Subject: Charcoal stove for one pot

Hello,

We supply street kitchens and families who cook outdoors with charcoal. They now use open braziers, which waste fuel, burn hands and spill ash. We want a portable charcoal stove for one pot, with an ash drawer and two carrying handles. There will be no electricity. We expect to sell 50,000 a year.

Pots are 200 to 320 mm across, with flat or round bottoms, and weigh up to 35 kg when full. The stove must not tip when a pot stands 50 mm off centre, and must not rock on rough ground. We need about 3 kW at full heat and half of that for simmering, set by hand while cooking. One fill should last at least 30 minutes at full heat. Closing the air should put the fire out.

The pot should sit no higher than 300 mm above the ground. The stove must fit a carton 400 mm square inside and weigh no more than 6.5 kg. It gets carried about, sometimes snatched up by one handle, or by its upper rim when cold.

It will stand on wooden tables, which it must not scorch. The handles must stay cool enough for bare hands, and brushing against the side must not burn anyone. Pots boil over, and stoves are left out in the rain.

Ash must come out without lifting the stove. Users also poke the fire, and turn the stove over to shake it clean. Whatever holds the charcoal must stay in then, yet lift out without tools for scrubbing.

The maker is a metal housewares factory with its own foundry. The foundry can split its moulds only along a flat plane, and the wire bender needs a separate tool for each bend radius.

Regards,
Purchasing

---

## What the pot, the fire and the carrying ask

- **Pot:** 35 kg is 343 N. I design for 400 N, to allow for stirring.
- **Carrying:** a stove of about 5.5 kg weighs 54 N. A snatch by one handle roughly doubles that, so each grip gets 100 N.
- **Air:** 3 kW burns 0.1 g/s of charcoal at 30 MJ/kg. At about 11 g of air per gram, that takes about 1 l/s.
- **Fuel:** 30 minutes at 3 kW is 5.4 MJ, or 0.18 kg.

## A drum built round the fire

The fire burns in a loose steel liner of 120 mm bore. An 8 mm air gap, a thin jacket and ceramic fibre separate it from a shell 242 mm across. A ribbed top carries the pot. Below the fire, an ash drawer slides in a closed tunnel.

| Choice | Taken | Alternative, and why it loses |
|---|---|---|
| Heat barrier | 50 mm of fibre, 0.39 kg | 20 mm of fired clay is 1.9 l × 1.6 kg/l = 3 kg, which brings the stove to 8.1 kg |
| | | An empty gap with the jacket at 350 °C radiates 0.3 × 5.7e-8 × 623⁴ × 70/121 = 1.5 kW/m² at the shell. Fibre passes 0.1 × 280 K / 0.065 m = 0.43 kW/m² |
| Air control | the ash drawer itself | A separate shutter adds a second leak, and the drawer still needs a seat |
| Feet | three | Four rock on rough ground |
| Pot support | one cast ring, about 4 mm thick | 1.5 mm sheet sees about 70 MPa where the casting sees 10, and needs ribs and collar joined on |

The feet touch the ground out to a radius of 126 mm and are 31 mm wide. The tipping edge is therefore 126 cos 60° + 15.5 sin 60° = 76 mm from the centre.

## Two ways for the air

Air enters over the open tray and rises through a 90 mm ash hole. Part of it goes through the grate, which has about 3,200 mm² open. The rest leaves through six notches in the liner's foot, warms up in the gap, and jets through 24 holes of 6 mm above the fuel to burn the gas. The notches give 6 × 40 × 8 cos 55° = 1,100 mm², against 679 mm² in the jets, so the jets set this flow.

The volume from grate to air holes is 1.0 l, about 0.25 kg of charcoal.

The ash cone falls at 55°, since ash stands at an estimated 40 to 45°. It ends right at the ash hole, without a ledge.

## A drawer that is also the valve

Shut, the drawer face lies on the mouth frame, metal on metal. Pulled out 25 mm, it opens about 96 × 23 = 2,200 mm², since a ridge round the seat takes 2 mm, so 1 l/s enters at about 0.5 m/s. The tray stays under the whole ash hole until it is 39 mm out. It has 1 mm of play at each side and under the roof. Weight and friction hold the setting.

The wire loop swings level onto two lugs, so the tray can be carried flat. At 20 N its two 3 mm legs see 20 × 103 / (2 × 2.65) = 390 MPa. Soft 304 would bend, so the wire is half-hard 301.

## Letting hot pieces grow

At 800 °C the liner grows 1.8 mm in length and 0.86 mm in radius. The wider foot rides up the cone by another 1.2 mm. The top leaves 4.2 mm above it. The liner stands loose in the cone; the cap ring guides it, slides in the jacket and closes the air gap.

The 113 mm grate drops in through the 120 mm throat. Its notches pass three tabs, and a sixth of a turn locks it.

## Lifting by a thin shell

Each handle leg carries 50 N at about 50 mm, or 2.5 N·m. Its flattened end, 10.8 × 2.2 mm, sees about 290 MPa, which calls for cold-drawn rod. Inside the 0.5 mm shell, a 2 mm plate behind each rivet spreads the load.

## Materials and processes at 50,000 a year

This volume pays for dies on every sheet piece.

| Piece | Material | Process | What it asks of the shape |
|---|---|---|---|
| Top | cast iron, painted | green sand, drilled | draft; a ring core below, since the mould parts flat |
| Shell | 304, 0.5 mm | blank, roll, seam weld | holes clear of bead and seam |
| Bottom | 304, 1 mm | draw, then roll onto the shell | rim tall enough to curl |
| Liner; jacket | 304, 1 mm; 430, 0.5 mm | blank, roll, seam weld | seam clear of holes |
| Cone; cap ring | 430, 0.8; 0.5 mm | draw, then pierce | holes last |
| Tunnel and floor | 430, 0.8 mm | blank, fold | holes clear of bends |
| Grate | 304, 3 mm | one-stroke die | 7 mm slots, 6 mm bars |
| Tray; drawer face | 304, 1 mm | draw; press | generous corners; sloped walls |
| Frame; feet | DC01, 1; 2 mm, painted | press, pierce | no undercuts |
| Top brackets; grate tabs; pivot bracket | 430; 304; 304 | progressive die | ears drilled after bending |
| Backing plates | 430, 2 mm | blank, roll | the shell's curve |
| Side handles; drawer loop | 304 rod; 301 wire | wire bender | few radii |
| Grips; sleeve | bakelite; silicone | moulded on | bare metal where the mould shuts |

The bottom is 304 like the shell, because boiled-over water stands in their seam.

**Bought:** blind and solid rivets, knurled M4 screws, rivet nuts, fibre blanket and floor mat.

## Building from the bottom up

1. Roll the bottom onto the empty shell and rivet on the feet.
2. Lay in the floor mat. Weld in the top brackets and set their nuts, then rivet on the handles with their backing plates.
3. Weld tunnel, cone, jacket and tunnel floor into one unit. Lower it in, push it forward, and rivet it together with the frame.
4. Push in the blanket, lay on the cap ring and drop in the liner with its tabs.
5. Screw down the top, lock in the grate and slide in the riveted drawer.

## Check against the brief

- **Pot height, 300 mm:** met, 271 mm.
- **Carton, 400 mm square:** met, 350 mm over the grips.
- **Mass, 6.5 kg:** met, about 5.5 kg.
- **Pot 50 mm off centre:** met, 76 mm to the tipping edge.
- **Rocking:** met by three feet.
- **35 kg pot:** not proven, and counted as missed until a stove has been loaded. With the pot 50 mm towards one foot, that foot takes about 245 N of 400 N, and the flat bottom sees 245 × 3.7 / 5.2 = 175 MPa, over the 157 MPa at which 304 may yield at 100 °C. The curl of the seam over a foot may yield from about 185 N in all, and the cap ring from about 280 N. Both are estimates. The feet must reach out under the shell's wall and the cap ring be thicker, both worked out for 400 N, at some cost in mass.
- **Pots of 200 to 320 mm:** met for flat bottoms, since the ribs start 73 mm from the centre and the smallest pot reaches 100 mm; round ones are to be tried at full heat. The ribs are level right to their inner ends. With those ends 7 mm lower, round pots under about 240 mm would sink between the ribs and choke the throat. A 200 mm ball dips 11.7 − 8.7 = 3 mm deeper into the throat than a 240 mm one; the other 4 mm cover the guess in that limit. Under a wide flat pot the gas has 7 mm at the rim, 6.7 mm over the screw pads and 3.2 mm over the screws' heads.
- **3 kW and half heat:** to be tested.
- **30 minutes a fill:** 0.25 kg × 30 MJ/kg / 3 kW = 42 minutes; to be confirmed by burning.
- **Putting the fire out:** to be tested. The drawer's seat is not airtight. If the fire lives on, it needs a gasket, and a catch that presses the face home.
- **Table, grips and drawer loop:** to be tested. The bottom, estimated near 100 °C, stands 22 mm above the table. The grips clear the shell by about 30 mm.- **Brushing against the side:** missed. The top's rim juts 9 mm beyond the shell and is heated by the gas, so an arm meets it first: it needs a guard. The shell itself is to be tested.
- **Snatching by a handle or the rim:** to be tested on the thin shell. The handle's 290 MPa leaves out the 5.2 mm rivet hole, where the whole moment would give 2,500 × 6 / (5.6 × 2.2²) = 550 MPa. How much of it gets there must be worked out, and the rod's yield set to suit.
- **Rain and boil-over:** to be tested. Top, frame and feet rely on their paint.
- **Ash without lifting:** met; the drawer comes right out. Keeping it in when the stove is carried is missed: it has no outward stop, so it can slide out when the stove is tipped forward. It needs a catch, released by hand, that keeps it shut when carried and within 39 mm in use.
- **Poking and shaking out:** poking is missed, as the grate tabs are too weak; shaking out is to be tested. Poker and fuel, 35 N on one grate tab, would bring 1 mm sheet to about 72 MPa, against about 80 MPa at 800 °C. The tabs are 1.5 mm thick: 72 / 1.5² = 32 MPa. But a sagging grate bears at its slots' edge, 11.4 mm from the tab's wall: 35 × 11.4 / 4.5 = 89 MPa. The tabs must be thicker; 2 mm would see about 50 MPa. Upside down, the grate falls 16 mm onto its keepers. On short, plain ones it could turn, and a sixth of a turn would free it. The keepers therefore reach in as far as the ledges, with fingers that catch the same slots, and the grate's notches are 14 mm deep to pass them. Whether the grate can still turn while it falls is to be tried by shaking.
- **Scrubbing without tools:** met for the grate: lift 3 mm, turn, lift out. To be tried for the liner, which comes out after the top is unscrewed. Countersunk screws would need a key, so the top has three low knurled ones, 14 mm across to clear the ribs. Their 3.5 mm heads leave 6.7 − 3.5 = 3.2 mm under a wide pot. Whether fingers can still loosen them after firing, and whether they stay tight when the stove is carried about, is to be tried.

Two more things to watch on the first stoves: the liner's 0.6 mm of play in the cap ring, and cracks at the loop's tight inner bends. The liner grows 0.86 mm, so it binds unless the ring itself reaches about 400 °C; the ring's bore must be worked out hot.

**Open points,** not yet in the model that follows:

- Release waits for the pot's load path, the drawer's catch, the grate tabs, the handles' ends, the cap ring's bore and the rim's guard.

design.py (build123d, millimetres) builds the pieces and their assembly, and ends with product, the parts list, where each made piece names the folder of its shop programs. Its other words: bodies: what moves as one, the first standing still; joins: how the copies of a body hold; joints: a tree, each at 0 in the pose drawn; holds_by: the pair that keeps a setting, or hand, or load; stops: copies that meet at the end of a range; order: each copy with the way it comes from, and how far; show: about six seconds of the product at work; comes_out: pulls right out; carries: the load of its use; yearly: how many are made in a year; spec: the ratings, loads, sizes and flows of such a product; lead: screwed in along its way.

FILE: design.py
"""Charcoal cook stove: a stainless drum with a cast top, a double-walled fire chamber and an ash drawer that sets the air."""
from math import asin, cos, degrees, pi, radians, sin, sqrt, tan

from build123d import *


S301, S304, S430, DC01 = "stainless spring steel 301", "stainless steel 304", "stainless steel 430", "steel DC01"
SHEET, THIN = 1, 0.5
RIVET_HOLE = 4.1  # for ISO 15983 blind rivets of 4 mm, in the sheet on which the tail is upset
RIVET_CLEAR = 4.5  # in the sheets between that one and the head, to take up the scatter of the pitch
WELD_PLAY = 0.2  # where one piece goes over another to be welded

# Feet: x runs outward from the heel
FEET, FOOT_AT, FOOT_R = 3, 90, 130.5
FOOT_H, FOOT_W, FOOT_T, FOOT_TOP, FOOT_TOE = 22, 31, 2, 37, 17.5
FOOT_LEG, FOOT_BENDS = [(-10.5, FOOT_H), (-2, 11), (0.5, 0)], [6, 25, 4]
FOOT_RIB, RIB_L, RIB_R, RIB_LEAN = (-2.9, 0, 16), 7, 4, 35
RIB_WAY = (-sin(radians(RIB_LEAN)), 0, cos(radians(RIB_LEAN)))
TOE_HOLE_X, TOE_HOLE_D = -11.5, 5
FOOT_RIVETS = [(-29, -8), (-29, 8)]  # the riveter's nose passes the toe
FOOT_PLACES = PolarLocations(FOOT_R, FEET, FOOT_AT).locations
BOTTOM_RIVETS = [tuple((place * Pos(x, y)).position)[:2] for place in FOOT_PLACES for x, y in FOOT_RIVETS]

# Drum: heights count from the deck, the upper face of the bottom
DECK = FOOT_H + SHEET
SHELL_R, SHELL_H = 121, 235
SEAT_Z = SHELL_H + THIN  # the cap ring's rim lies between shell and top
BORE_R = SHELL_R - THIN
BEAD_Z, BEAD_W, BEAD_H = 173, 15, 2
SEAM_R, SEAM_CURL, SEAM_TURN = 122.2, 1, 215
SPOT_D, SPOT_DEPTH, SPOT_Z, SPOT_ANGLES = 2.5, 0.1, 227, (-4, 0, 4)  # the dents of each top bracket's spot welds

# Top: heights count from its seat on the shell
TOP_R, TOP_WALL, SKIRT_R, SKIRT_H = 130, 5.5, 123, 2.5
RIM_R, RIM_STEP, THROAT_R, DISH, LIP_H = 121, 1.5, 60, 7.5, 13
COLLAR_R, COLLAR_WALL, COLLAR_H = 63, 4, 21  # the collar goes round the liner's end
RESTS, REST_W, REST_IN, REST_OUT, REST_HIGH = 6, 7, 73, 105, 12.5  # level, so that small round pots do not choke the throat
SCREWS, SCREW_AT, SCREW_R, SCREW_HOLE = 3, -90, 113, 4.5  # for M4
PAD_R, PAD_W, PAD_L, PAD_H = 115.5, 24, 16, 5.8
BOSS_D, BOSS_H = 10.5, 3  # under each screw
SCREW_D, SCREW_L, KNOB_D, KNOB_H, KNURLS = 4, 20, 14, 3.5, 30  # turned by hand; the head stays below the pot
NUT_HOLE, NUT_HEAD, NUT_L, NUT_THREAD = 6, 0.8, 9.3, 4.8  # M4 blind rivet nut, as set
ANGLE_W, ANGLE_H, ANGLE_TAIL = 24, 18, 7  # brackets under the top, which spring to the height of its cast bosses
ANGLE_BEND = sqrt(BORE_R**2 - (ANGLE_W / 2) ** 2) - 2 * SHEET - SCREW_R

# Mouth: heights count from the sill, on which the tray slides; an outline is width, bottom, top, rise of the arch, corner radius
SILL = 30
FRAME = (148, -20, 73.5, 18.5, 10)
RIDGE_OUT, RIDGE_IN, RIDGE_H = (124, -14.5, 58, 6.5, 11), (108, -6.5, 50, 5, 3.5), 2
TUNNEL_RIVETS = [(side * 33, -5.5) for side in (-1, 1)]  # the frame's lowest rivets also hold the tunnel
FRAME_RIVETS = [(side * angle, z) for side in (-1, 1) for angle, z in ((33, 45), (16, 62))]
MOUTH_RIVETS = TUNNEL_RIVETS + FRAME_RIVETS
SHELL_HOLES = [(RIVET_CLEAR, TUNNEL_RIVETS), (RIVET_HOLE, FRAME_RIVETS)]
MOUTH_W, MOUTH_H, MOUTH_DROP = 100, 41, 0.5
WINDOW_W, WINDOW_Z = MOUTH_W + 1, SILL + MOUTH_H / 2 - MOUTH_DROP  # in the shell
FRAME_R = SHELL_R + SHEET
FACE_R = FRAME_R + 0.1  # room for the frame's paint
FACE = (106, -5.5, 49, 5, 3)
PANEL, PANEL_H = (99, -2.5, 45.5, 4.5, 4), 1.5
PANEL_R = FACE_R + PANEL_H
TRAY_RIVET_AT, TRAY_RIVET_Z = 16, 7.5

# Ash tray: it stays under the whole ash hole until it is 39 mm out
TRAY_W, TRAY_H, TRAY_BACK, TRAY_CORNER, TRAY_BEND = 98, 39, 85, 12, 4

# Folding handle: sizes count from its pivot
PIVOT_Z, PIVOT_OUT, PIVOT_HOLE, PIVOT_RIVETS = 21, 6.5, 3.2, (-6, 6)
PIVOT_Y = -(PANEL_R + SHEET + PIVOT_OUT)
FACE_RIVETS = [(-TRAY_RIVET_AT, TRAY_RIVET_Z), (TRAY_RIVET_AT, TRAY_RIVET_Z), *[(0, PIVOT_Z + z) for z in PIVOT_RIVETS]]
BRACKET_W, BRACKET_H, BRACKET_T, EAR_L, LUG_W, LUG_L = 25, 24, 1.5, 14, 9.5, 6
WIRE_D, SLEEVE_D, SLEEVE_BARE, LOOP_OUT = 3, 4.6, 30, 10
LOOP = [(18, 0, 0), (9.1, 0, 0), (8, -LOOP_OUT, -5), (13.8, -LOOP_OUT, 55), (15.2, -LOOP_OUT, 95)]
LOOP_BENDS, LOOP_SPRING = [3, 3, 60], 4  # the free loop stands 4 degrees more open, so its shoulders rub in the ears
LUG_Z = -(LOOP_OUT + WIRE_D / 2)  # the lugs stop the loop when it is level
LUG_Y, LUG_AT = LUG_Z + BRACKET_T, EAR_L - LUG_W / 2
EAR_X, EAR_W, EAR_Y = BRACKET_W / 2 - 2 * BRACKET_T, BRACKET_H / 2 - LUG_Y, (BRACKET_H / 2 + LUG_Y) / 2

# Side handles: heights count from their rivets
HANDLE_Z, HANDLE_HOLE = 151, 5.2  # for solid rivets of 5 mm
ROD_D, HANDLE_Y, HANDLE_RISE, HANDLE_SLOPE, HANDLE_REACH, HANDLE_BENDS = 5.5, 42, 17, 15, 49, (6, 16)
FLAT_L, FLAT_END, FLAT_T, FLAT_W, FLAT_BLEND = 12.5, 6.8, 0.4 * ROD_D, 1.96 * ROD_D, 1.2 * ROD_D  # square ends
HANDLE_AT = degrees(asin(HANDLE_Y / (SHELL_R + ROD_D / 2)))
HANDLE_RIVETS = [a + side * HANDLE_AT for a in (90, 270) for side in (-1, 1)]
HANDLE_X = (SHELL_R + ROD_D / 2) * cos(radians(HANDLE_AT))
PLATE_W, PLATE_T, PLATE_BELOW, PLATE_ABOVE = 30, 2, 28, 36  # behind each rivet, so that the shell does not buckle
PLATE_R = BORE_R - PLATE_T
PLATE_ARC = degrees(PLATE_W / (PLATE_R + PLATE_T / 2))
GRIP_LEG, GRIP_END_R, GRIP_MID_R = 16.5, 5.4, 11
GRIP_PLACE = Pos(HANDLE_X, 0, HANDLE_RISE) * Rot(0, -HANDLE_SLOPE, 0) * Pos(HANDLE_REACH, 0, 0)

# Air tunnel: a shut box whose roof holds the tray down
TUNNEL_T, TUNNEL_R, TRAY_PLAY, BACK_PLAY = 0.8, BORE_R - 0.2, 1, 3
DROP_R = 45  # the ash hole in roof and cone, narrower than the tray
TUNNEL_X, TUNNEL_H, TUNNEL_BACK = MOUTH_W / 2 + TUNNEL_T, SILL + TRAY_H + TRAY_PLAY + TUNNEL_T, TRAY_BACK + BACK_PLAY + 3
TUNNEL_FRONT = -sqrt((BORE_R - 2 * TUNNEL_T) ** 2 - (TUNNEL_X + TUNNEL_T) ** 2)
TUNNEL_Y, TUNNEL_L, ROOF_X = (TUNNEL_BACK + TUNNEL_FRONT) / 2, TUNNEL_BACK - TUNNEL_FRONT, TUNNEL_X - 2 * TUNNEL_T
WALL_Z, LEG_W = 16, 20  # walls and floor lips end flush, which sets the floor's height; two legs stand on the bottom
WING_L, WING_TURN, WING_TOP = 22, 121, TUNNEL_H - 3 * TUNNEL_T  # two flat wings behind the frame, which the rivets draw onto the shell's curve
FLOOR_W, FLOOR_BACK, BACK_H = MOUTH_W - 2 * WELD_PLAY, TRAY_BACK + BACK_PLAY - TUNNEL_T, TRAY_H + TRAY_PLAY + TUNNEL_T - WELD_PLAY
FLOOR_X = FLOOR_W / 2 - 2 * TUNNEL_T
FLOOR_LIPS = [(side * FLOOR_X, (FLOOR_BACK + TUNNEL_FRONT) / 2, 90 - side * 90, FLOOR_BACK - TUNNEL_FRONT, SILL - WALL_Z) for side in (-1, 1)]

# Fire chamber: the liner stands loose in the ash cone and grows upward through the cap ring
LINER_R, LINER_H, AIR_GAP, JACKET_H = 60, 126, 8, 111
JACKET_R = LINER_R + SHEET + AIR_GAP
CONE_Z, CONE_IN, CONE_OUT, CONE_SLOPE, CONE_RIM = TUNNEL_H + TUNNEL_T, DROP_R + 1.5, JACKET_R + THIN + WELD_PLAY, tan(radians(55)), 14
CONE_H = (CONE_OUT - CONE_IN) * CONE_SLOPE
CONE, CONE_BENDS = [(0, 0), (CONE_IN, 0), (CONE_OUT, CONE_H), (CONE_OUT, CONE_H + CONE_RIM)], [3, 3]
LINER_Z, JACKET_Z = CONE_Z + (LINER_R + SHEET - CONE_IN) * CONE_SLOPE, CONE_Z + CONE_H + 2
JETS, JET_D, JET_Z = 24, 6, 103
JET_ANGLES = [(k + 0.5) * 360 / JETS for k in range(JETS)]
PORTS, PORT_W, PORT_H, PORT_CORNER = 6, 40, 8, 3  # notches in the liner's foot, for the secondary air
PORT_ANGLES = [(k + 0.5) * 360 / PORTS for k in range(PORTS)]

# Cap ring: it covers the blanket from the shell's rim inward, and plugs the jacket; heights count from the top's seat
CAP_BORE, PLUG_R, PLUG_H = LINER_R + SHEET + 0.6, JACKET_R - THIN - 0.3, 30
CAP = [(CAP_BORE, -PLUG_H), (PLUG_R, -PLUG_H), (PLUG_R, -13), (SCREW_R - 6, -BOSS_H), (BORE_R - 2.5, -BOSS_H), (BORE_R - 1.2, 0), (SKIRT_R - 1, 0)]
CAP_BENDS = [2, 3, 10, 1, 2]

# Grate: it passes the throat, its notches pass the tabs' keepers, and after a sixth of a turn its slots drop over their fingers
TABS, TAB_Z, TAB_T, TAB_W, TAB_H, TAB_L, FINGER_H = 3, PORT_H + 1, 1.5, 12, 22, 16, 4.5
TAB_R = sqrt(LINER_R**2 - (TAB_W / 2) ** 2)
GRATE_R, GRATE_T, NOTCH_W, NOTCH_L, EYE_D, SLOT_W, BAR_W = 56.5, 3, 14, 14, 12, 7, 6
SLOT_RINGS = [(r, count, round((r - SLOT_W - BAR_W) / cos(pi / 6)) + SLOT_W) for r, count in ((44, TABS), (31, 6), (18, 6))]

# Insulation: soft, and dented where rivets, plates and edges press into it
MAT_T, BLANKET_H, DENT_W, DENT_H, SLIT_W = 25, 187, 8, 5, 4

UP = (Align.CENTER, Align.CENTER, Align.MIN)


def on_drum(angle, z, r):
    """A place on a drum of radius r, so many degrees from the front, with its z axis pointing outward."""
    return Rot(0, 0, angle) * Pos(0, -r, z) * Rot(90, 0, 0)


def arched(width, bottom, top, rise, corner):
    with BuildSketch() as outline:
        with BuildLine():
            Polyline((-width / 2, top - rise), (-width / 2, bottom), (width / 2, bottom), (width / 2, top - rise))
            ThreePointArc((width / 2, top - rise), (0, top), (-width / 2, top - rise))
        make_face()
        fillet(outline.vertices(), corner)
    return outline.sketch


def wall(length, height, corner=2, t=SHEET):
    """A wall folded up at an inside radius of one thickness. The bend starts at x = 0, on the underside of the sheet."""
    with BuildPart() as part:
        with BuildSketch(Plane.XZ):
            with BuildLine():
                FilletPolyline((-t, 0), (2 * t, 0), (2 * t, height), radius=2 * t)
                offset(amount=t, side=Side.LEFT)
            make_face()
        extrude(amount=length / 2, both=True)
        if corner:
            fillet(part.edges().filter_by(Axis.X).group_by(Axis.Z)[-1], corner)
    return part.part


def walls(rows, **more):
    """A row is x, y, the way the wall faces, its length and its height."""
    return [Pos(x, y) * Rot(0, 0, way) * wall(length, height, **more) for x, y, way, length, height in rows]


def rod(path, d):
    with BuildPart() as part:
        with BuildSketch(Plane(path @ 0, z_dir=path % 0)):
            Circle(d / 2)
        sweep(path=path)
    return part.part


def dished(points, bends, t):
    """A round pressing whose upper face runs outward through the points."""
    with BuildPart() as part:
        with BuildSketch(Plane.XZ):
            with BuildLine():
                FilletPolyline(points, radius=bends)
                offset(amount=t, side=Side.RIGHT)
            make_face()
        revolve()
    return part.part


def pot_rest():
    with BuildPart() as rest:
        with BuildSketch(Plane.XY.offset(-DISH)):
            with Locations(((REST_IN + REST_OUT) / 2, 0)):
                RectangleRounded(REST_OUT - REST_IN, REST_W, 2)
        extrude(amount=DISH + REST_HIGH, taper=2.5)
        fillet([e for e in rest.edges() if e.bounding_box().min.Z > 0], 1)
        split(bisect_by=Plane((REST_IN, 0, -DISH), z_dir=(-DISH, 0, REST_OUT - REST_IN)))
    return rest.part


def top_casting():
    upper = [(THROAT_R, -DISH), (RIM_R - RIM_STEP, TOP_WALL - RIM_STEP), (RIM_R, TOP_WALL), (TOP_R - 0.2, TOP_WALL), (TOP_R, 0)]
    skirt = [(TOP_R - 0.3, -SKIRT_H), (SKIRT_R + 0.3, -SKIRT_H), (SKIRT_R, 0)]
    lower = [(SKIRT_R - 5, 0), (COLLAR_R + COLLAR_WALL, -DISH - 3)]
    collar = [(COLLAR_R + COLLAR_WALL - 0.2, -COLLAR_H), (COLLAR_R + 0.2, -COLLAR_H), (COLLAR_R, -LIP_H), (THROAT_R + 0.2, -LIP_H)]
    with BuildPart() as top:
        with BuildSketch(Plane.XZ):
            with BuildLine():
                FilletPolyline(*upper, *skirt, *lower, *collar, radius=[2, 1.5, 1.5, 2, 0, 1.5, 1.5, 0.5, 5, 2, 1.2, 1.2, 1.2, 1.2], close=True)
            make_face()
        revolve()
        with PolarLocations(0, RESTS, SCREW_AT):
            add(pot_rest())
        fillet(top.edges(Select.NEW), 2)
        with BuildSketch():
            with PolarLocations(PAD_R, SCREWS, SCREW_AT):
                RectangleRounded(PAD_L, PAD_W, 5)
        extrude(amount=PAD_H, taper=5)
        with BuildSketch(Plane.XY.offset(1)):
            with PolarLocations(SCREW_R, SCREWS, SCREW_AT):
                Circle(BOSS_D / 2)
        extrude(amount=-BOSS_H - 1, taper=10)
    return top.part


def make_top():
    with BuildPart() as top:
        add(top_casting())
        with PolarLocations(SCREW_R, SCREWS, SCREW_AT):
            Hole(SCREW_HOLE / 2)
    return top.part


def make_top_bracket():
    with BuildPart() as bracket:
        with Locations((-ANGLE_TAIL, 0, 0)):
            Box(ANGLE_TAIL + ANGLE_BEND, ANGLE_W, SHEET, align=(Align.MIN, Align.CENTER, Align.MIN))
        fillet(bracket.edges().filter_by(Axis.Z).group_by(Axis.X)[0], 2)
        with Locations((ANGLE_BEND, 0)):
            add(wall(ANGLE_W, ANGLE_H))
        Hole(NUT_HOLE / 2)
    return bracket.part


def shell_openings():
    with BuildPart() as openings:
        with BuildSketch(Plane.XZ):
            with Locations((0, WINDOW_Z)):
                RectangleRounded(WINDOW_W, MOUTH_H, 2)
        extrude(amount=TOP_R)
        for d, rivets in SHELL_HOLES:
            with Locations([on_drum(a, SILL + z, SHELL_R) for a, z in rivets]):
                Cylinder(d / 2, 4)
        with Locations([on_drum(a, HANDLE_Z, SHELL_R) for a in HANDLE_RIVETS]):
            Cylinder(HANDLE_HOLE / 2, 4)
    return openings.part


def make_shell():
    # Butt-welded seam at the back
    bead = [(SHELL_R, BEAD_Z + BEAD_W / 2), (SHELL_R + BEAD_H, BEAD_Z), (SHELL_R, BEAD_Z - BEAD_W / 2)]
    with BuildPart() as shell:
        with BuildSketch(Plane.XZ):
            with BuildLine():
                FilletPolyline((SHELL_R, SHELL_H), *bead, (SHELL_R, THIN), (SEAM_R, THIN), radius=[10, 20, 10, THIN])
                JernArc((SEAM_R, THIN), (1, 0), SEAM_CURL - THIN, 180)
                offset(amount=THIN, side=Side.RIGHT)
            make_face()
        revolve()
        add(shell_openings(), mode=Mode.SUBTRACT)
        with Locations([on_drum(k * 360 / SCREWS + a, SPOT_Z, SHELL_R) for k in range(SCREWS) for a in SPOT_ANGLES]):
            Hole(SPOT_D / 2, SPOT_DEPTH)
    return shell.part


def make_bottom():
    with BuildPart() as bottom:
        with BuildSketch(Plane.XZ):
            with BuildLine():
                Line((0, 0), (SEAM_R, 0))
                JernArc((SEAM_R, 0), (1, 0), SEAM_CURL, SEAM_TURN)
                offset(amount=SHEET, side=Side.RIGHT)
            make_face()
        revolve()
        with Locations(BOTTOM_RIVETS):
            Hole(RIVET_HOLE / 2)
    return bottom.part


def foot_form(inset):
    """All that lies inside the foot's outer face, or inside its inner face."""
    with BuildPart() as form:
        with BuildSketch(Plane.XZ):
            with BuildLine():
                FilletPolyline((-2 * FOOT_TOP, FOOT_H), *FOOT_LEG, (-2 * FOOT_TOP, 0), radius=[0, *FOOT_BENDS, 0], close=True)
            make_face()
            offset(amount=-inset)
        extrude(amount=FOOT_W, both=True)
        with BuildSketch(Plane(FOOT_RIB, x_dir=RIB_WAY, z_dir=(0, 1, 0))):
            SlotCenterToCenter(RIB_L, 2 * (RIB_R + inset))
            split(bisect_by=Plane.XZ)
        revolve(axis=Axis(FOOT_RIB, RIB_WAY), mode=Mode.SUBTRACT)
    return form.part


def make_foot():
    with BuildPart() as foot:
        add(foot_form(0))
        add(foot_form(FOOT_T), mode=Mode.SUBTRACT)
        with BuildPart(mode=Mode.INTERSECT):
            for z, reach, corner in ((0, FOOT_TOE, 0.5), (FOOT_H / 2, FOOT_TOP, 3)):  # toe corners nearly square
                with BuildSketch(Plane.XY.offset(z)):
                    RectangleRounded(2 * reach, FOOT_W, corner)
                extrude(amount=FOOT_H / 2)
        with Locations([(x, y, FOOT_H) for x, y in FOOT_RIVETS]):
            Hole(RIVET_CLEAR / 2, FOOT_T)
        with Locations((TOE_HOLE_X, 0, FOOT_T)):
            Hole(TOE_HOLE_D / 2, FOOT_T)
    return foot.part


def embossed(outline, r, height, inset):
    """All that lies behind a drum of radius r on which the outline is raised with sloped walls, less a skin of inset."""
    with BuildPart() as form:
        with BuildSketch(Plane.XZ):
            add(outline)
            offset(amount=-0.4 * inset)
        extrude(amount=TOP_R)
        Cylinder(r + height - inset, 200, mode=Mode.INTERSECT)
        chamfer(form.faces().sort_by(Axis.Y)[0].edges(), height + 0.6)
        fillet(form.faces().filter_by(GeomType.CYLINDER).sort_by(Axis.Y)[0].edges(), 2 - inset)
        Cylinder(r - inset, 200)
        fillet(form.edges(Select.NEW), 1 + inset)
    return form.part


def frame_form(inset):
    return embossed(arched(*RIDGE_OUT) - arched(*RIDGE_IN), FRAME_R, RIDGE_H, inset)


def make_frame():
    with BuildPart() as frame:
        with BuildSketch(Plane.XZ):
            add(arched(*FRAME))
            with Locations((0, MOUTH_H / 2 - MOUTH_DROP)):
                RectangleRounded(MOUTH_W, MOUTH_H, 2, mode=Mode.SUBTRACT)
        extrude(amount=TOP_R)
        add(frame_form(0), mode=Mode.INTERSECT)
        add(frame_form(SHEET), mode=Mode.SUBTRACT)
        with Locations([on_drum(a, z, FRAME_R) for a, z in MOUTH_RIVETS]):
            Hole(RIVET_CLEAR / 2, 3)
    return frame.part


def face_form(inset):
    return embossed(arched(*PANEL), FACE_R + SHEET, PANEL_H, inset)


def make_drawer_face():
    with BuildPart() as face:
        with BuildSketch(Plane.XZ):
            add(arched(*FACE))
        extrude(amount=TOP_R)
        add(face_form(0), mode=Mode.INTERSECT)
        add(face_form(SHEET), mode=Mode.SUBTRACT)
        with Locations([on_drum(a, z, PANEL_R) for a, z in FACE_RIVETS]):
            Hole(RIVET_CLEAR / 2, 3)
    return face.part


def tray_plan():
    with BuildSketch() as plan:
        Circle(PANEL_R)
        with Locations((0, TRAY_BACK)):
            Rectangle(TRAY_W, 2 * PANEL_R, align=(Align.CENTER, Align.MAX), mode=Mode.INTERSECT)
        fillet(plan.vertices(), TRAY_CORNER)
    return plan.sketch


def tray_form(inset, height):
    """All that lies inside the tray's outer face, or inside its inner face."""
    with BuildPart() as form:
        with BuildSketch(Plane.XY.offset(inset)):
            add(tray_plan())
            offset(amount=-inset)
        extrude(amount=height - inset)
        fillet(form.edges().group_by(Axis.Z)[0], TRAY_BEND - inset)
    return form.part


def make_tray():
    with BuildPart() as tray:
        add(tray_form(0, TRAY_H))
        add(tray_form(SHEET, TRAY_H), mode=Mode.SUBTRACT)
        with Locations([on_drum(a, z, PANEL_R) for a, z in FACE_RIVETS]):
            Hole(RIVET_HOLE / 2, 3)
    return tray.part

def make_pivot_bracket():
    # It lies on its back, with the lugs toward -y.
    with BuildPart() as bracket:
        Box(2 * EAR_X, BRACKET_H, BRACKET_T, align=UP)
        add(walls([(side * EAR_X, EAR_Y, 90 - side * 90, EAR_W, EAR_L) for side in (-1, 1)], corner=1.2, t=BRACKET_T))
        for side in (-1, 1):
            with Locations(Plane((side * BRACKET_W / 2, LUG_Y, LUG_AT), x_dir=(0, -1, 0), z_dir=(-side, 0, 0))):
                add(wall(LUG_W, LUG_L, corner=0.8, t=BRACKET_T))
        with Locations([(0, y) for y in PIVOT_RIVETS]):
            Hole(RIVET_CLEAR / 2)
        with Locations(Plane.YZ * Pos(0, PIVOT_OUT)):
            Hole(PIVOT_HOLE / 2, BRACKET_W)
    return bracket.part


def loop_path():
    with BuildLine() as path:
        FilletPolyline(LOOP, radius=LOOP_BENDS)
        mirror(about=Plane.YZ)
        TangentArc(LOOP[-1], (-LOOP[-1][0], *LOOP[-1][1:]), tangent=Vector(LOOP[-1]) - Vector(LOOP[-2]))
    return path.wire()


def make_drawer_handle():
    return rod(loop_path(), WIRE_D)


def sleeve_path():
    path = loop_path()
    return path.trim(SLEEVE_BARE / path.length, 1 - SLEEVE_BARE / path.length)


def make_sleeve():
    path = sleeve_path()
    with BuildPart() as sleeve:
        with BuildSketch(Plane(path @ 0, z_dir=path % 0)):
            Circle(SLEEVE_D / 2)
            Circle(WIRE_D / 2, mode=Mode.SUBTRACT)
        sweep(path=path)
    return sleeve.part


def handle_path(start):
    """The middle of a side handle's rod, from the height start on one side to the same on the other."""
    leg = [Vector(HANDLE_X, -HANDLE_Y, start), Vector(HANDLE_X, -HANDLE_Y, HANDLE_RISE), (GRIP_PLACE * Pos(0, -HANDLE_Y)).position]
    with BuildLine() as path:
        FilletPolyline(*leg, *[(p.X, -p.Y, p.Z) for p in leg[::-1]], radius=[*HANDLE_BENDS, *HANDLE_BENDS[::-1]])
    return path.wire()


def make_side_handle():
    flat_top = FLAT_L - FLAT_END
    with BuildPart() as handle:
        for side in (-1, 1):
            end = Plane(Rot(0, 0, side * HANDLE_AT) * Pos(SHELL_R, 0, flat_top))
            with BuildSketch(end) as flat:
                Rectangle(FLAT_T, FLAT_W, align=(Align.MIN, Align.CENTER))
            extrude(amount=-FLAT_L)
            with BuildSketch(end):
                add(flat.sketch_local)
            with BuildSketch(end.offset(FLAT_BLEND)):
                with Locations((ROD_D / 2, 0)):
                    Circle(ROD_D / 2)
            loft()
            with Locations(on_drum(90 + side * HANDLE_AT, 0, SHELL_R)):
                Hole(HANDLE_HOLE / 2, ROD_D)
        add(rod(handle_path(flat_top + FLAT_BLEND), ROD_D))
    return handle.part


def make_backing_plate():
    with BuildPart() as plate:
        with BuildSketch(Plane.XZ.rotated((0, 0, -90 - PLATE_ARC / 2))):
            with Locations((PLATE_R, -PLATE_BELOW)):
                Rectangle(PLATE_T, PLATE_BELOW + PLATE_ABOVE, align=Align.MIN)
        revolve(revolution_arc=PLATE_ARC)
        with Locations(on_drum(0, 0, BORE_R)):
            Hole(HANDLE_HOLE / 2, 2 * PLATE_T)
    return plate.part


def grip_path():
    with BuildLine() as path:
        FilletPolyline((-GRIP_LEG, -HANDLE_Y), (0, -HANDLE_Y), (0, HANDLE_Y), (-GRIP_LEG, HANDLE_Y), radius=HANDLE_BENDS[1])
    return path.wire()


def grip_body():
    path = grip_path()
    with BuildPart() as body:
        for u in (k / 24 for k in range(25)):
            with BuildSketch(Plane(path @ u, x_dir=(path % u).cross(Axis.Z.direction), z_dir=path % u)):
                Circle(GRIP_END_R + (GRIP_MID_R - GRIP_END_R) * sin(pi * u) ** 1.7)
        loft()
        fillet(body.faces().filter_by(GeomType.PLANE).edges(), 2)
    return body.part


def make_grip():
    with BuildPart() as grip:
        add(grip_body())
        add(rod(grip_path(), ROD_D), mode=Mode.SUBTRACT)
    return grip.part


def make_liner():
    with BuildPart() as liner:
        Cylinder(LINER_R + SHEET, LINER_H, align=UP)
        Hole(LINER_R)
        with Locations([on_drum(a, JET_Z, LINER_R) for a in JET_ANGLES]):
            Hole(JET_D / 2, 3)
        with BuildSketch(*[Plane(on_drum(a, 0, LINER_R)) for a in PORT_ANGLES]):
            RectangleRounded(PORT_W, 2 * PORT_H, PORT_CORNER)
        extrude(amount=5, both=True, mode=Mode.SUBTRACT)
    return liner.part


def make_grate_tab():
    # Its back is at x = 0; the ledge lies below and the keeper above, each with a finger for the grate's slots.
    with BuildPart() as tab:
        with BuildSketch(Plane.XZ):
            with BuildLine():
                FilletPolyline((-TAB_L, FINGER_H), (-TAB_L, 0), (0, 0), (0, TAB_H), (-TAB_L, TAB_H), (-TAB_L, TAB_H - FINGER_H), radius=2 * TAB_T)
                offset(amount=TAB_T, side=Side.LEFT)
            make_face()
        extrude(amount=TAB_W / 2, both=True)
    return tab.part


def grate_outline():
    with BuildSketch() as outline:
        Circle(GRATE_R)
        with PolarLocations(GRATE_R, TABS, 180 / TABS):
            RectangleRounded(2 * NOTCH_L, NOTCH_W, 1.5, mode=Mode.SUBTRACT)
        fillet(outline.vertices().filter_by(lambda v: Vector(v).length > GRATE_R - 0.1 and v.X < GRATE_R - 0.1), 1.5)
    return outline.sketch


def make_grate():
    with BuildPart() as grate:
        with BuildSketch():
            add(grate_outline())
            Circle(EYE_D / 2, mode=Mode.SUBTRACT)
            for r, count, length in SLOT_RINGS:
                with PolarLocations(r, count):
                    SlotOverall(length, SLOT_W, rotation=90, mode=Mode.SUBTRACT)
        extrude(amount=GRATE_T)
    return grate.part


def make_jacket():
    with BuildPart() as jacket:
        Cylinder(JACKET_R + THIN, JACKET_H, align=UP)
        Hole(JACKET_R)
    return jacket.part


def make_ash_cone():
    # It is steeper than ash can stand, and the hole takes its whole floor, so that no ledge is left.
    with BuildPart() as cone:
        add(dished(CONE, CONE_BENDS, TUNNEL_T))
        Hole(DROP_R)
    return cone.part


def make_cap_ring():
    with BuildPart() as cap:
        add(dished(CAP, CAP_BENDS, THIN))
        with PolarLocations(SCREW_R, SCREWS, SCREW_AT):
            Hole(SCREW_HOLE / 2)
    return cap.part


def tunnel_plan(half_width, back):
    with BuildSketch() as plan:
        Circle(TUNNEL_R)
        with Locations((0, back)):
            Rectangle(2 * half_width, 2 * TUNNEL_R, align=(Align.CENTER, Align.MAX), mode=Mode.INTERSECT)
    return plan.sketch


def make_tunnel():
    with BuildPart() as tunnel:
        with Locations(Pos(ROOF_X, TUNNEL_Y, TUNNEL_H) * Rot(180, 0, 0)):
            add(wall(TUNNEL_L, TUNNEL_H - WALL_Z, corner=0, t=TUNNEL_T))
        with Locations((TUNNEL_X, TUNNEL_BACK, 0)):
            Box(TUNNEL_T, LEG_W, WALL_Z, align=(Align.MAX, Align.MAX, Align.MIN))
        with BuildSketch(Plane.XY.offset(WALL_Z)):
            with BuildLine():
                bend = JernArc((MOUTH_W / 2, TUNNEL_FRONT), (0, -1), 2 * TUNNEL_T, WING_TURN)
                PolarLine(bend @ 1, WING_L, WING_TURN - 90)
                offset(amount=TUNNEL_T, side=Side.LEFT)
            make_face()
        extrude(amount=WING_TOP - WALL_Z)
        with Locations([on_drum(a, SILL + z, BORE_R) for a, z in TUNNEL_RIVETS]):
            Hole(RIVET_HOLE / 2, 3)
        mirror(about=Plane.YZ)
        with BuildSketch(Plane.XY.offset(TUNNEL_H)):
            add(tunnel_plan(ROOF_X, TUNNEL_BACK))
            Circle(DROP_R, mode=Mode.SUBTRACT)
        extrude(amount=-TUNNEL_T)
    return tunnel.part


def make_tunnel_floor():
    # It lies upside down, with its lips up and its back wall down.
    with BuildPart() as floor:
        extrude(tunnel_plan(FLOOR_X, FLOOR_BACK), TUNNEL_T)
        add(walls(FLOOR_LIPS, t=TUNNEL_T))
        with Locations(Pos(0, FLOOR_BACK, TUNNEL_T) * Rot(0, 0, 90) * Rot(180, 0, 0)):
            add(wall(2 * FLOOR_X, 3 * TUNNEL_T, corner=0, t=TUNNEL_T))
        with Locations((0, FLOOR_BACK + TUNNEL_T, -2 * TUNNEL_T)):
            Box(FLOOR_W, TUNNEL_T, BACK_H - 3 * TUNNEL_T, align=(Align.CENTER, Align.MIN, Align.MAX))
    return floor.part


def packing(z, height):
    """Insulation that fills the drum from the height z up, dented by what stands in from the shell."""
    with BuildPart() as fill:
        with Locations((0, 0, z)):
            Cylinder(BORE_R, height, align=UP)
        with Locations([on_drum(a, HANDLE_Z + (PLATE_ABOVE - PLATE_BELOW) / 2, BORE_R) for a in HANDLE_RIVETS]):
            Box(PLATE_W + 1, PLATE_ABOVE + PLATE_BELOW, 2 * DENT_H, mode=Mode.SUBTRACT)
        with Locations([on_drum(a, (WALL_Z + WING_TOP) / 2, BORE_R) for a, _ in TUNNEL_RIVETS]):
            Box(2 * WING_L, WING_TOP - WALL_Z, 2 * DENT_H, mode=Mode.SUBTRACT)
        with Locations([on_drum(a, SILL + up, BORE_R) for a, up in FRAME_RIVETS]):
            Hole(DENT_W / 2, DENT_H)
    return fill.part


def make_floor_mat():
    # The tunnel's edges sink into it, and its legs go through two slits.
    with BuildPart() as mat:
        add(packing(0, MAT_T))
        with GridLocations(MOUTH_W, 0, 2, 1):
            with Locations((0, TUNNEL_Y, WALL_Z)):
                Box(SLIT_W, TUNNEL_L + SLIT_W, MAT_T, align=UP, mode=Mode.SUBTRACT)
            with Locations((0, TUNNEL_BACK - LEG_W / 2)):
                Box(SLIT_W, LEG_W + SLIT_W, MAT_T, align=UP, mode=Mode.SUBTRACT)
        with Locations(BOTTOM_RIVETS):
            Cylinder(DENT_W / 2, DENT_H, align=UP, mode=Mode.SUBTRACT)
    return mat.part


def make_blanket():
    # It is notched for the tunnel.
    with BuildPart() as blanket:
        add(packing(MAT_T, BLANKET_H))
        Hole(CONE_OUT + TUNNEL_T)
        with Locations((0, TUNNEL_BACK)):
            Box(2 * TUNNEL_X, 2 * SHELL_R, TUNNEL_H, align=(Align.CENTER, Align.MAX, Align.MIN), mode=Mode.SUBTRACT)
    return blanket.part


def make_blind_rivet(grip):
    """ISO 15983, 4 mm, as set."""
    with BuildPart() as rivet:
        with BuildSketch(Plane.XZ):
            with BuildLine():
                Polyline((1.1, 1.4), (1.1, -1), (0, -1), (0, -grip - 3), (2, -grip - 3), (3, -grip - 1.5), (3, -grip), (RIVET_HOLE / 2, -grip), (RIVET_HOLE / 2, 0), (4.2, 0), (4.2, 0.3))
                RadiusArc((4.2, 0.3), (1.1, 1.4), -7)
            make_face()
        revolve()
    return rivet.part


def make_solid_rivet():
    """DIN 674, 5 mm, as set."""
    grip = FLAT_T + THIN + PLATE_T + 0.05
    with BuildPart() as rivet:
        with BuildSketch(Plane.XZ):
            with BuildLine():
                Polyline((5.6, 0), (2.55, 0), (2.55, -grip), (4, -grip), (4, -grip - 2.7), (0, -grip - 2.7), (0, 2.5))
                TangentArc((0, 2.5), (5.6, 0), tangent=(1, 0))
            make_face()
        revolve()
    return rivet.part


def make_rivet_nut():
    """M4 with a flat head, as set."""
    with BuildPart() as nut:
        Cylinder(4.5, NUT_HEAD, align=UP)
        Cylinder(NUT_HOLE / 2, NUT_L, align=UP)
        with Locations((0, 0, NUT_HEAD + SHEET)):
            Cylinder(4, 1.2, align=UP)
        Cylinder(2.4, NUT_L - NUT_THREAD, align=UP, mode=Mode.SUBTRACT)
        Hole(SCREW_D / 2)
    return nut.part


def make_screw():
    """M4 with a low knurled head."""
    with BuildPart() as screw:
        with BuildSketch():
            Circle(KNOB_D / 2)
            with PolarLocations(KNOB_D / 2, KNURLS):
                Circle(0.5, mode=Mode.SUBTRACT)
        extrude(amount=KNOB_H)
        Cylinder(SCREW_D / 2, SCREW_L, align=(Align.CENTER, Align.CENTER, Align.MAX))
    return screw.part


if __name__ == "__main__":
    deck, sill, seat = Pos(0, 0, DECK), Pos(0, 0, DECK + SILL), Pos(0, 0, DECK + SEAT_Z)
    pivot, liner_foot = sill * Pos(0, PIVOT_Y, PIVOT_Z), deck * Pos(0, 0, LINER_Z)
    sides = [Pos(0, 0, DECK + HANDLE_Z) * Rot(0, 0, a) for a in (0, 180)]
    screws = [seat * place for place in PolarLocations(SCREW_R, SCREWS, SCREW_AT)]
    foot, bracket, screw, handle, grip = make_foot(), make_top_bracket(), make_screw(), make_side_handle(), make_grip()
    frame_rivet, tray_rivet, tunnel_rivet, foot_rivet, bracket_rivet = (make_blind_rivet(grip) for grip in (1.55, 2.04, 2.8, 3, 3.54))
    handle_rivet, plate, nut, tab = make_solid_rivet(), make_backing_plate(), make_rivet_nut(), make_grate_tab()
    bosses, ledge = [place * Pos(0, 0, -BOSS_H - THIN) * Rot(180, 0, 0) for place in screws], liner_foot * Pos(0, 0, TAB_Z) * Rot(0, 0, -90)
    assembly = Compound(children=[
        deck * make_shell(),  # Shell-1
        deck * make_bottom(),  # Bottom-1
        seat * make_top(),  # Top-1
        *[place * Pos(0, 0, NUT_HEAD) * bracket for place in bosses],  # Top bracket
        *[place * nut for place in bosses],  # Rivet nut
        *[place * Pos(0, 0, PAD_H) * screw for place in screws],  # Top screw
        *[place * foot for place in FOOT_PLACES],  # Foot
        *[Pos(x, y, FOOT_H - FOOT_T) * Rot(180, 0, 0) * foot_rivet for x, y in BOTTOM_RIVETS],  # Foot rivet
        *[place * handle for place in sides],  # Side handle
        *[place * GRIP_PLACE * grip for place in sides],  # Grip
        *[deck * Pos(0, 0, HANDLE_Z) * Rot(0, 0, a) * plate for a in HANDLE_RIVETS],  # Backing plate
        *[deck * on_drum(a, HANDLE_Z, SHELL_R + FLAT_T) * handle_rivet for a in HANDLE_RIVETS],  # Handle rivet
        sill * make_frame(),  # Frame-1
        *[sill * on_drum(a, z, FRAME_R) * frame_rivet for a, z in FRAME_RIVETS],  # Frame rivet
        deck * make_tunnel(),  # Tunnel-1
        sill * Rot(0, 180, 0) * make_tunnel_floor(),  # Tunnel floor-1
        *[sill * on_drum(a, z, FRAME_R) * tunnel_rivet for a, z in TUNNEL_RIVETS],  # Tunnel rivet
        deck * Pos(0, 0, CONE_Z) * make_ash_cone(),  # Ash cone-1
        deck * Pos(0, 0, JACKET_Z) * make_jacket(),  # Jacket-1
        seat * make_cap_ring(),  # Cap ring-1
        liner_foot * make_liner(),  # Liner-1
        *[ledge * place * tab for place in PolarLocations(TAB_R, TABS)],  # Grate tab
        ledge * Pos(0, 0, TAB_T) * make_grate(),  # Grate-1
        deck * make_floor_mat(),  # Floor mat-1
        deck * make_blanket(),  # Blanket-1
        sill * make_tray(),  # Tray-1
        sill * make_drawer_face(),  # Drawer face-1
        sill * on_drum(0, PIVOT_Z, PANEL_R + SHEET) * make_pivot_bracket(),  # Pivot bracket-1
        *[sill * on_drum(a, z, PANEL_R + SHEET) * tray_rivet for a, z in FACE_RIVETS[:2]],  # Tray rivet
        *[sill * on_drum(a, z, PANEL_R + SHEET + BRACKET_T) * bracket_rivet for a, z in FACE_RIVETS[2:]],  # Bracket rivet
        pivot * make_drawer_handle(),  # Drawer handle-1
        pivot * make_sleeve(),  # Sleeve-1
    ])


def copies(piece, count):
    return [f"{piece}-{k + 1}" for k in range(count)]


def outward(angle):
    return [sin(radians(angle)), -cos(radians(angle)), 0]


def made(folder, material, finish="stainless steel", **more):
    return {"folder": folder, "material": material, "finish": finish, **more}


RIVET = {"material": S304, "finish": "stainless steel", "set": True}
FIBRE = {"material": "ceramic fibre", "finish": "white"}
DRAWER_RIVETS = copies("Tray rivet", 2) + copies("Bracket rivet", 2)
product = {
    "name": "Charcoal cook stove",
    "yearly": 50000,
    "pieces": {
        # Bead, flange and seam are rolled on one mandrel in the empty drum, when only the bottom is on
        "Shell": made("shell", S304, set=True),
        "Bottom": made("bottom", S304, set=True),  # of the shell's metal, since water stands in the seam
        "Top": made("top", "cast iron", "black paint"),
        "Top bracket": made("top_bracket", S430),
        "Foot": made("foot", DC01, "black paint"),
        "Side handle": made("side_handle", S304),  # cold-drawn rod
        "Backing plate": made("backing_plate", S430),
        "Grip": made("grip", "bakelite", "black plastic"),
        "Frame": made("frame", DC01, "black paint"),  # too large to tumble: its cut edges are brushed before painting
        "Tunnel": made("tunnel", S430),
        "Tunnel floor": made("tunnel_floor", S430),
        "Jacket": made("jacket", S430),
        "Ash cone": made("ash_cone", S430),
        "Cap ring": made("cap_ring", S430),
        "Liner": made("liner", S304),
        "Grate tab": made("grate_tab", S304),
        "Grate": made("grate", S304),
        "Tray": made("tray", S304),  # too large to tumble: its trimmed rim is brushed
        "Drawer face": made("drawer_face", S304),
        "Pivot bracket": made("pivot_bracket", S304),
        "Drawer handle": made("drawer_handle", S301, flexible=True),  # half-hard wire, which takes the tight bends of the cranks
        "Sleeve": made("sleeve", "silicone", "black rubber"),
        # Three turns of blanket, 57 mm, are squeezed into the 50 mm between jacket and shell
        "Blanket": {"bought": "ceramic fibre blanket 19 mm, 64 kg/m3, 1260 C", **FIBRE, "grams": 390},
        "Floor mat": {"bought": "ceramic fibre blanket 25 mm, 64 kg/m3, 1260 C", **FIBRE, "grams": 73},
        "Top screw": {"bought": "knurled screw M4 x 20, low head 14 x 3.5", "material": S304, "finish": "blackened steel",
                      "threads": [{"male": True, "d": SCREW_D, "pitch": 0.7, "from": [0, 0, 0], "to": [0, 0, -SCREW_L]}]},
        "Rivet nut": {"bought": "blind rivet nut M4, flat head, knurled, grip 0.5 to 2", **RIVET,
                      "threads": [{"male": False, "d": SCREW_D, "pitch": 0.7, "from": [0, 0, NUT_L - NUT_THREAD], "to": [0, 0, NUT_L]}]},
        "Handle rivet": {"bought": "mushroom head rivet DIN 674 5 x 12", **RIVET},
        **{f"{place} rivet": {"bought": "blind rivet ISO 15983 4 x 6, black", **RIVET, "finish": "black paint"} for place in ("Frame", "Tunnel")},
        "Tray rivet": {"bought": "blind rivet ISO 15983 4 x 6", **RIVET},
        **{f"{place} rivet": {"bought": "blind rivet ISO 15983 4 x 8", **RIVET} for place in ("Foot", "Bracket")},
    },
    "bodies": {
        "stove": [],
        "drawer": ["Tray-1", "Drawer face-1", "Pivot bracket-1", *DRAWER_RIVETS],
        "handle": ["Drawer handle-1", "Sleeve-1"],
    },
    "joins": [
        ["Bottom-1", "Shell-1", "crimp"],  # rolled seam
        *[[bracket, "Shell-1", "weld"] for bracket in copies("Top bracket", SCREWS)],  # spot welds, which draw the shell onto the flat leg and leave small marks
        *[[f"Rivet nut-{k + 1}", f"Top bracket-{k + 1}", "stake"] for k in range(SCREWS)],  # the nut's shank is collapsed under the sheet
        ["Tunnel floor-1", "Tunnel-1", "weld"],  # spot welds
        ["Ash cone-1", "Tunnel-1", "weld"],  # TIG edge weld without filler, round the two flush rims of the ash hole
        ["Jacket-1", "Ash cone-1", "weld"],  # spot welds
        ["Liner-1", "Ash cone-1", "rests"],
        *[[tab, "Liner-1", "weld"] for tab in copies("Grate tab", TABS)],  # spot welds, which draw the flat back onto the liner
        *[["Grate-1", tab, "rests"] for tab in copies("Grate tab", TABS)],
        *[[name, "Tray-1", "stake"] for name in copies("Bracket rivet", 2)],  # the blind rivets' upset tails
        ["Grip-1", "Side handle-1", "overmould"],
        ["Grip-2", "Side handle-2", "overmould"],
        ["Sleeve-1", "Drawer handle-1", "overmould"],
    ],

    "joints": [
        {"name": "drawer", "type": "slide", "on": "stove", "moves": "drawer", "at": [0, TUNNEL_FRONT, DECK + SILL], "axis": [0, -1, 0],
         "range": [0, TRAY_BACK + FACE_R], "comes_out": True},
        {"name": "fold", "type": "hinge", "on": "drawer", "moves": "handle", "at": [0, PIVOT_Y, DECK + SILL + PIVOT_Z], "axis": [1, 0, 0],
         "range": [-9, 90], "holds_by": ["Drawer handle-1", "Pivot bracket-1"]},  # with the drawer drawn out, the loop folds further back
    ],

    "stops": [
        {"joint": "drawer", "at": 0, "between": ["Drawer face-1", "Frame-1"]},
        {"joint": "fold", "at": 90, "between": ["Drawer handle-1", "Pivot bracket-1"]},
        {"joint": "fold", "at": -9, "between": ["Sleeve-1", "Shell-1"]},
    ],
    "order": [
        {"put": ["Shell-1"]},
        {"put": ["Bottom-1"], "from": [0, 0, -1], "travel": 20},
        {"put": copies("Foot", FEET), "from": [0, 0, -1], "travel": 20},
        {"put": copies("Foot rivet", 2 * FEET), "from": [0, 0, -1], "travel": 30},
        {"put": ["Floor mat-1"], "from": [0, 0, 1], "travel": 240},
        {"put": copies("Top bracket", SCREWS), "from": [0, 0, 1], "travel": 30},
        {"put": copies("Rivet nut", SCREWS), "from": [0, 0, 1], "travel": 20},
        *[step for k, side in ((1, 1), (2, -1)) for step in (
            {"group": f"handle {k}", "steps": [{"put": [f"Side handle-{k}"]}, {"put": [f"Grip-{k}"], "from": [0, 0, 1], "travel": 30}]},
            {"put": [f"@handle {k}"], "from": [side, 0, 0], "travel": 30})],
        *[{"put": [name], "path": [[30 * v for v in outward(a + 180)], [0, 0, 120]]} for name, a in zip(copies("Backing plate", 4), HANDLE_RIVETS)],
        *[{"put": [name], "from": outward(a), "travel": 10} for name, a in zip(copies("Handle rivet", 4), HANDLE_RIVETS)],
        {"group": "chamber", "steps": [
            {"put": ["Tunnel-1"]},
            {"put": ["Ash cone-1"], "from": [0, 0, 1], "travel": 20},
            {"put": ["Jacket-1"], "from": [0, 0, 1], "travel": 20},
            {"put": ["Tunnel floor-1"], "from": [0, 0, -1], "travel": 75}]},
        {"put": ["@chamber"], "path": [[0, 0, 30], [0, 16, 0], [0, 0, 210]]},  # it passes behind the front bracket
        {"put": ["Frame-1"], "from": [0, -1, 0], "travel": 40},
        *[{"put": [name], "from": outward(a), "travel": 10} for name, (a, z) in zip(copies("Tunnel rivet", 2) + copies("Frame rivet", 4), MOUTH_RIVETS)],
        {"put": ["Blanket-1"], "from": [0, 0, 1], "travel": 220},  # rolled up and pushed down; it gives round brackets, plates and rivets
        {"put": ["Cap ring-1"], "from": [0, 0, 1], "travel": 40},
        {"group": "liner", "steps": [{"put": ["Liner-1"]}, {"put": copies("Grate tab", TABS), "from": [0, 0, -1], "travel": 35}]},
        {"put": ["@liner"], "from": [0, 0, 1], "travel": 160},
        {"put": ["Top-1"], "from": [0, 0, 1], "travel": 30},
        {"put": copies("Top screw", SCREWS), "from": [0, 0, 1], "travel": 30},
        {"put": ["Grate-1"], "path": [[0, 0, 12], [0, 0, 150]], "lead": 72, "at": [0, 0, DECK + LINER_Z]},  # through the throat, and turned as it is lowered
        {"group": "loop", "steps": [{"put": ["Drawer handle-1"]}, {"put": ["Sleeve-1"], "from": [0, -1, 0], "travel": 20}]},
        {"group": "drawer", "steps": [
            {"put": ["Tray-1"]},
            {"put": ["Drawer face-1"], "from": [0, -1, 0], "travel": 30},
            {"put": ["Pivot bracket-1"], "from": [0, -1, 0], "travel": 20},
            *[{"put": [name], "from": outward(a), "travel": 20} for name, (a, z) in zip(DRAWER_RIVETS, FACE_RIVETS)],
            {"put": ["@loop"], "from": [0, -1, 0], "travel": 20}]},  # its legs are squeezed, and one end after the other springs into its ear
        {"put": ["@drawer"], "from": [0, -1, 0], "travel": 220},
    ],
    "show": [
        {"move": {"fold": 90}, "seconds": 1.2},
        {"move": {"drawer": 25}, "seconds": 1},
        {"move": {"drawer": 110}, "seconds": 1.4},
        {"move": {"drawer": 0}, "seconds": 1.4},
        {"move": {"fold": 0}, "seconds": 1},
    ],
    "carries": [{"on": ["Top-1"], "newtons": 400}],
    "spec": {
        "size": [350, None, 270], "grams": 5500,
        "loads": [
            *[{"on": grip, "newtons": 100, "way": [0, 0, 1]} for grip in copies("Grip", 2)],
            {"joint": "drawer", "newtons": 100},
            {"joint": "fold", "newtons": 20},  # more than this on the level loop tips the empty stove
        ],
        "hot": {"Liner-1": 800, "Grate-1": 800},
        # Shut, face and frame meet metal on metal: this starves the fire but is not airtight
        "flows": [{"of": "air", "bar": 0, "in": [0, -SHELL_R - 10, DECK + TUNNEL_H + 15], "out": [0, 0, DECK + LINER_Z + LINER_H], "open": {"drawer": 25}, "shut": {"drawer": 0}, "bore": 6}],
    },
}
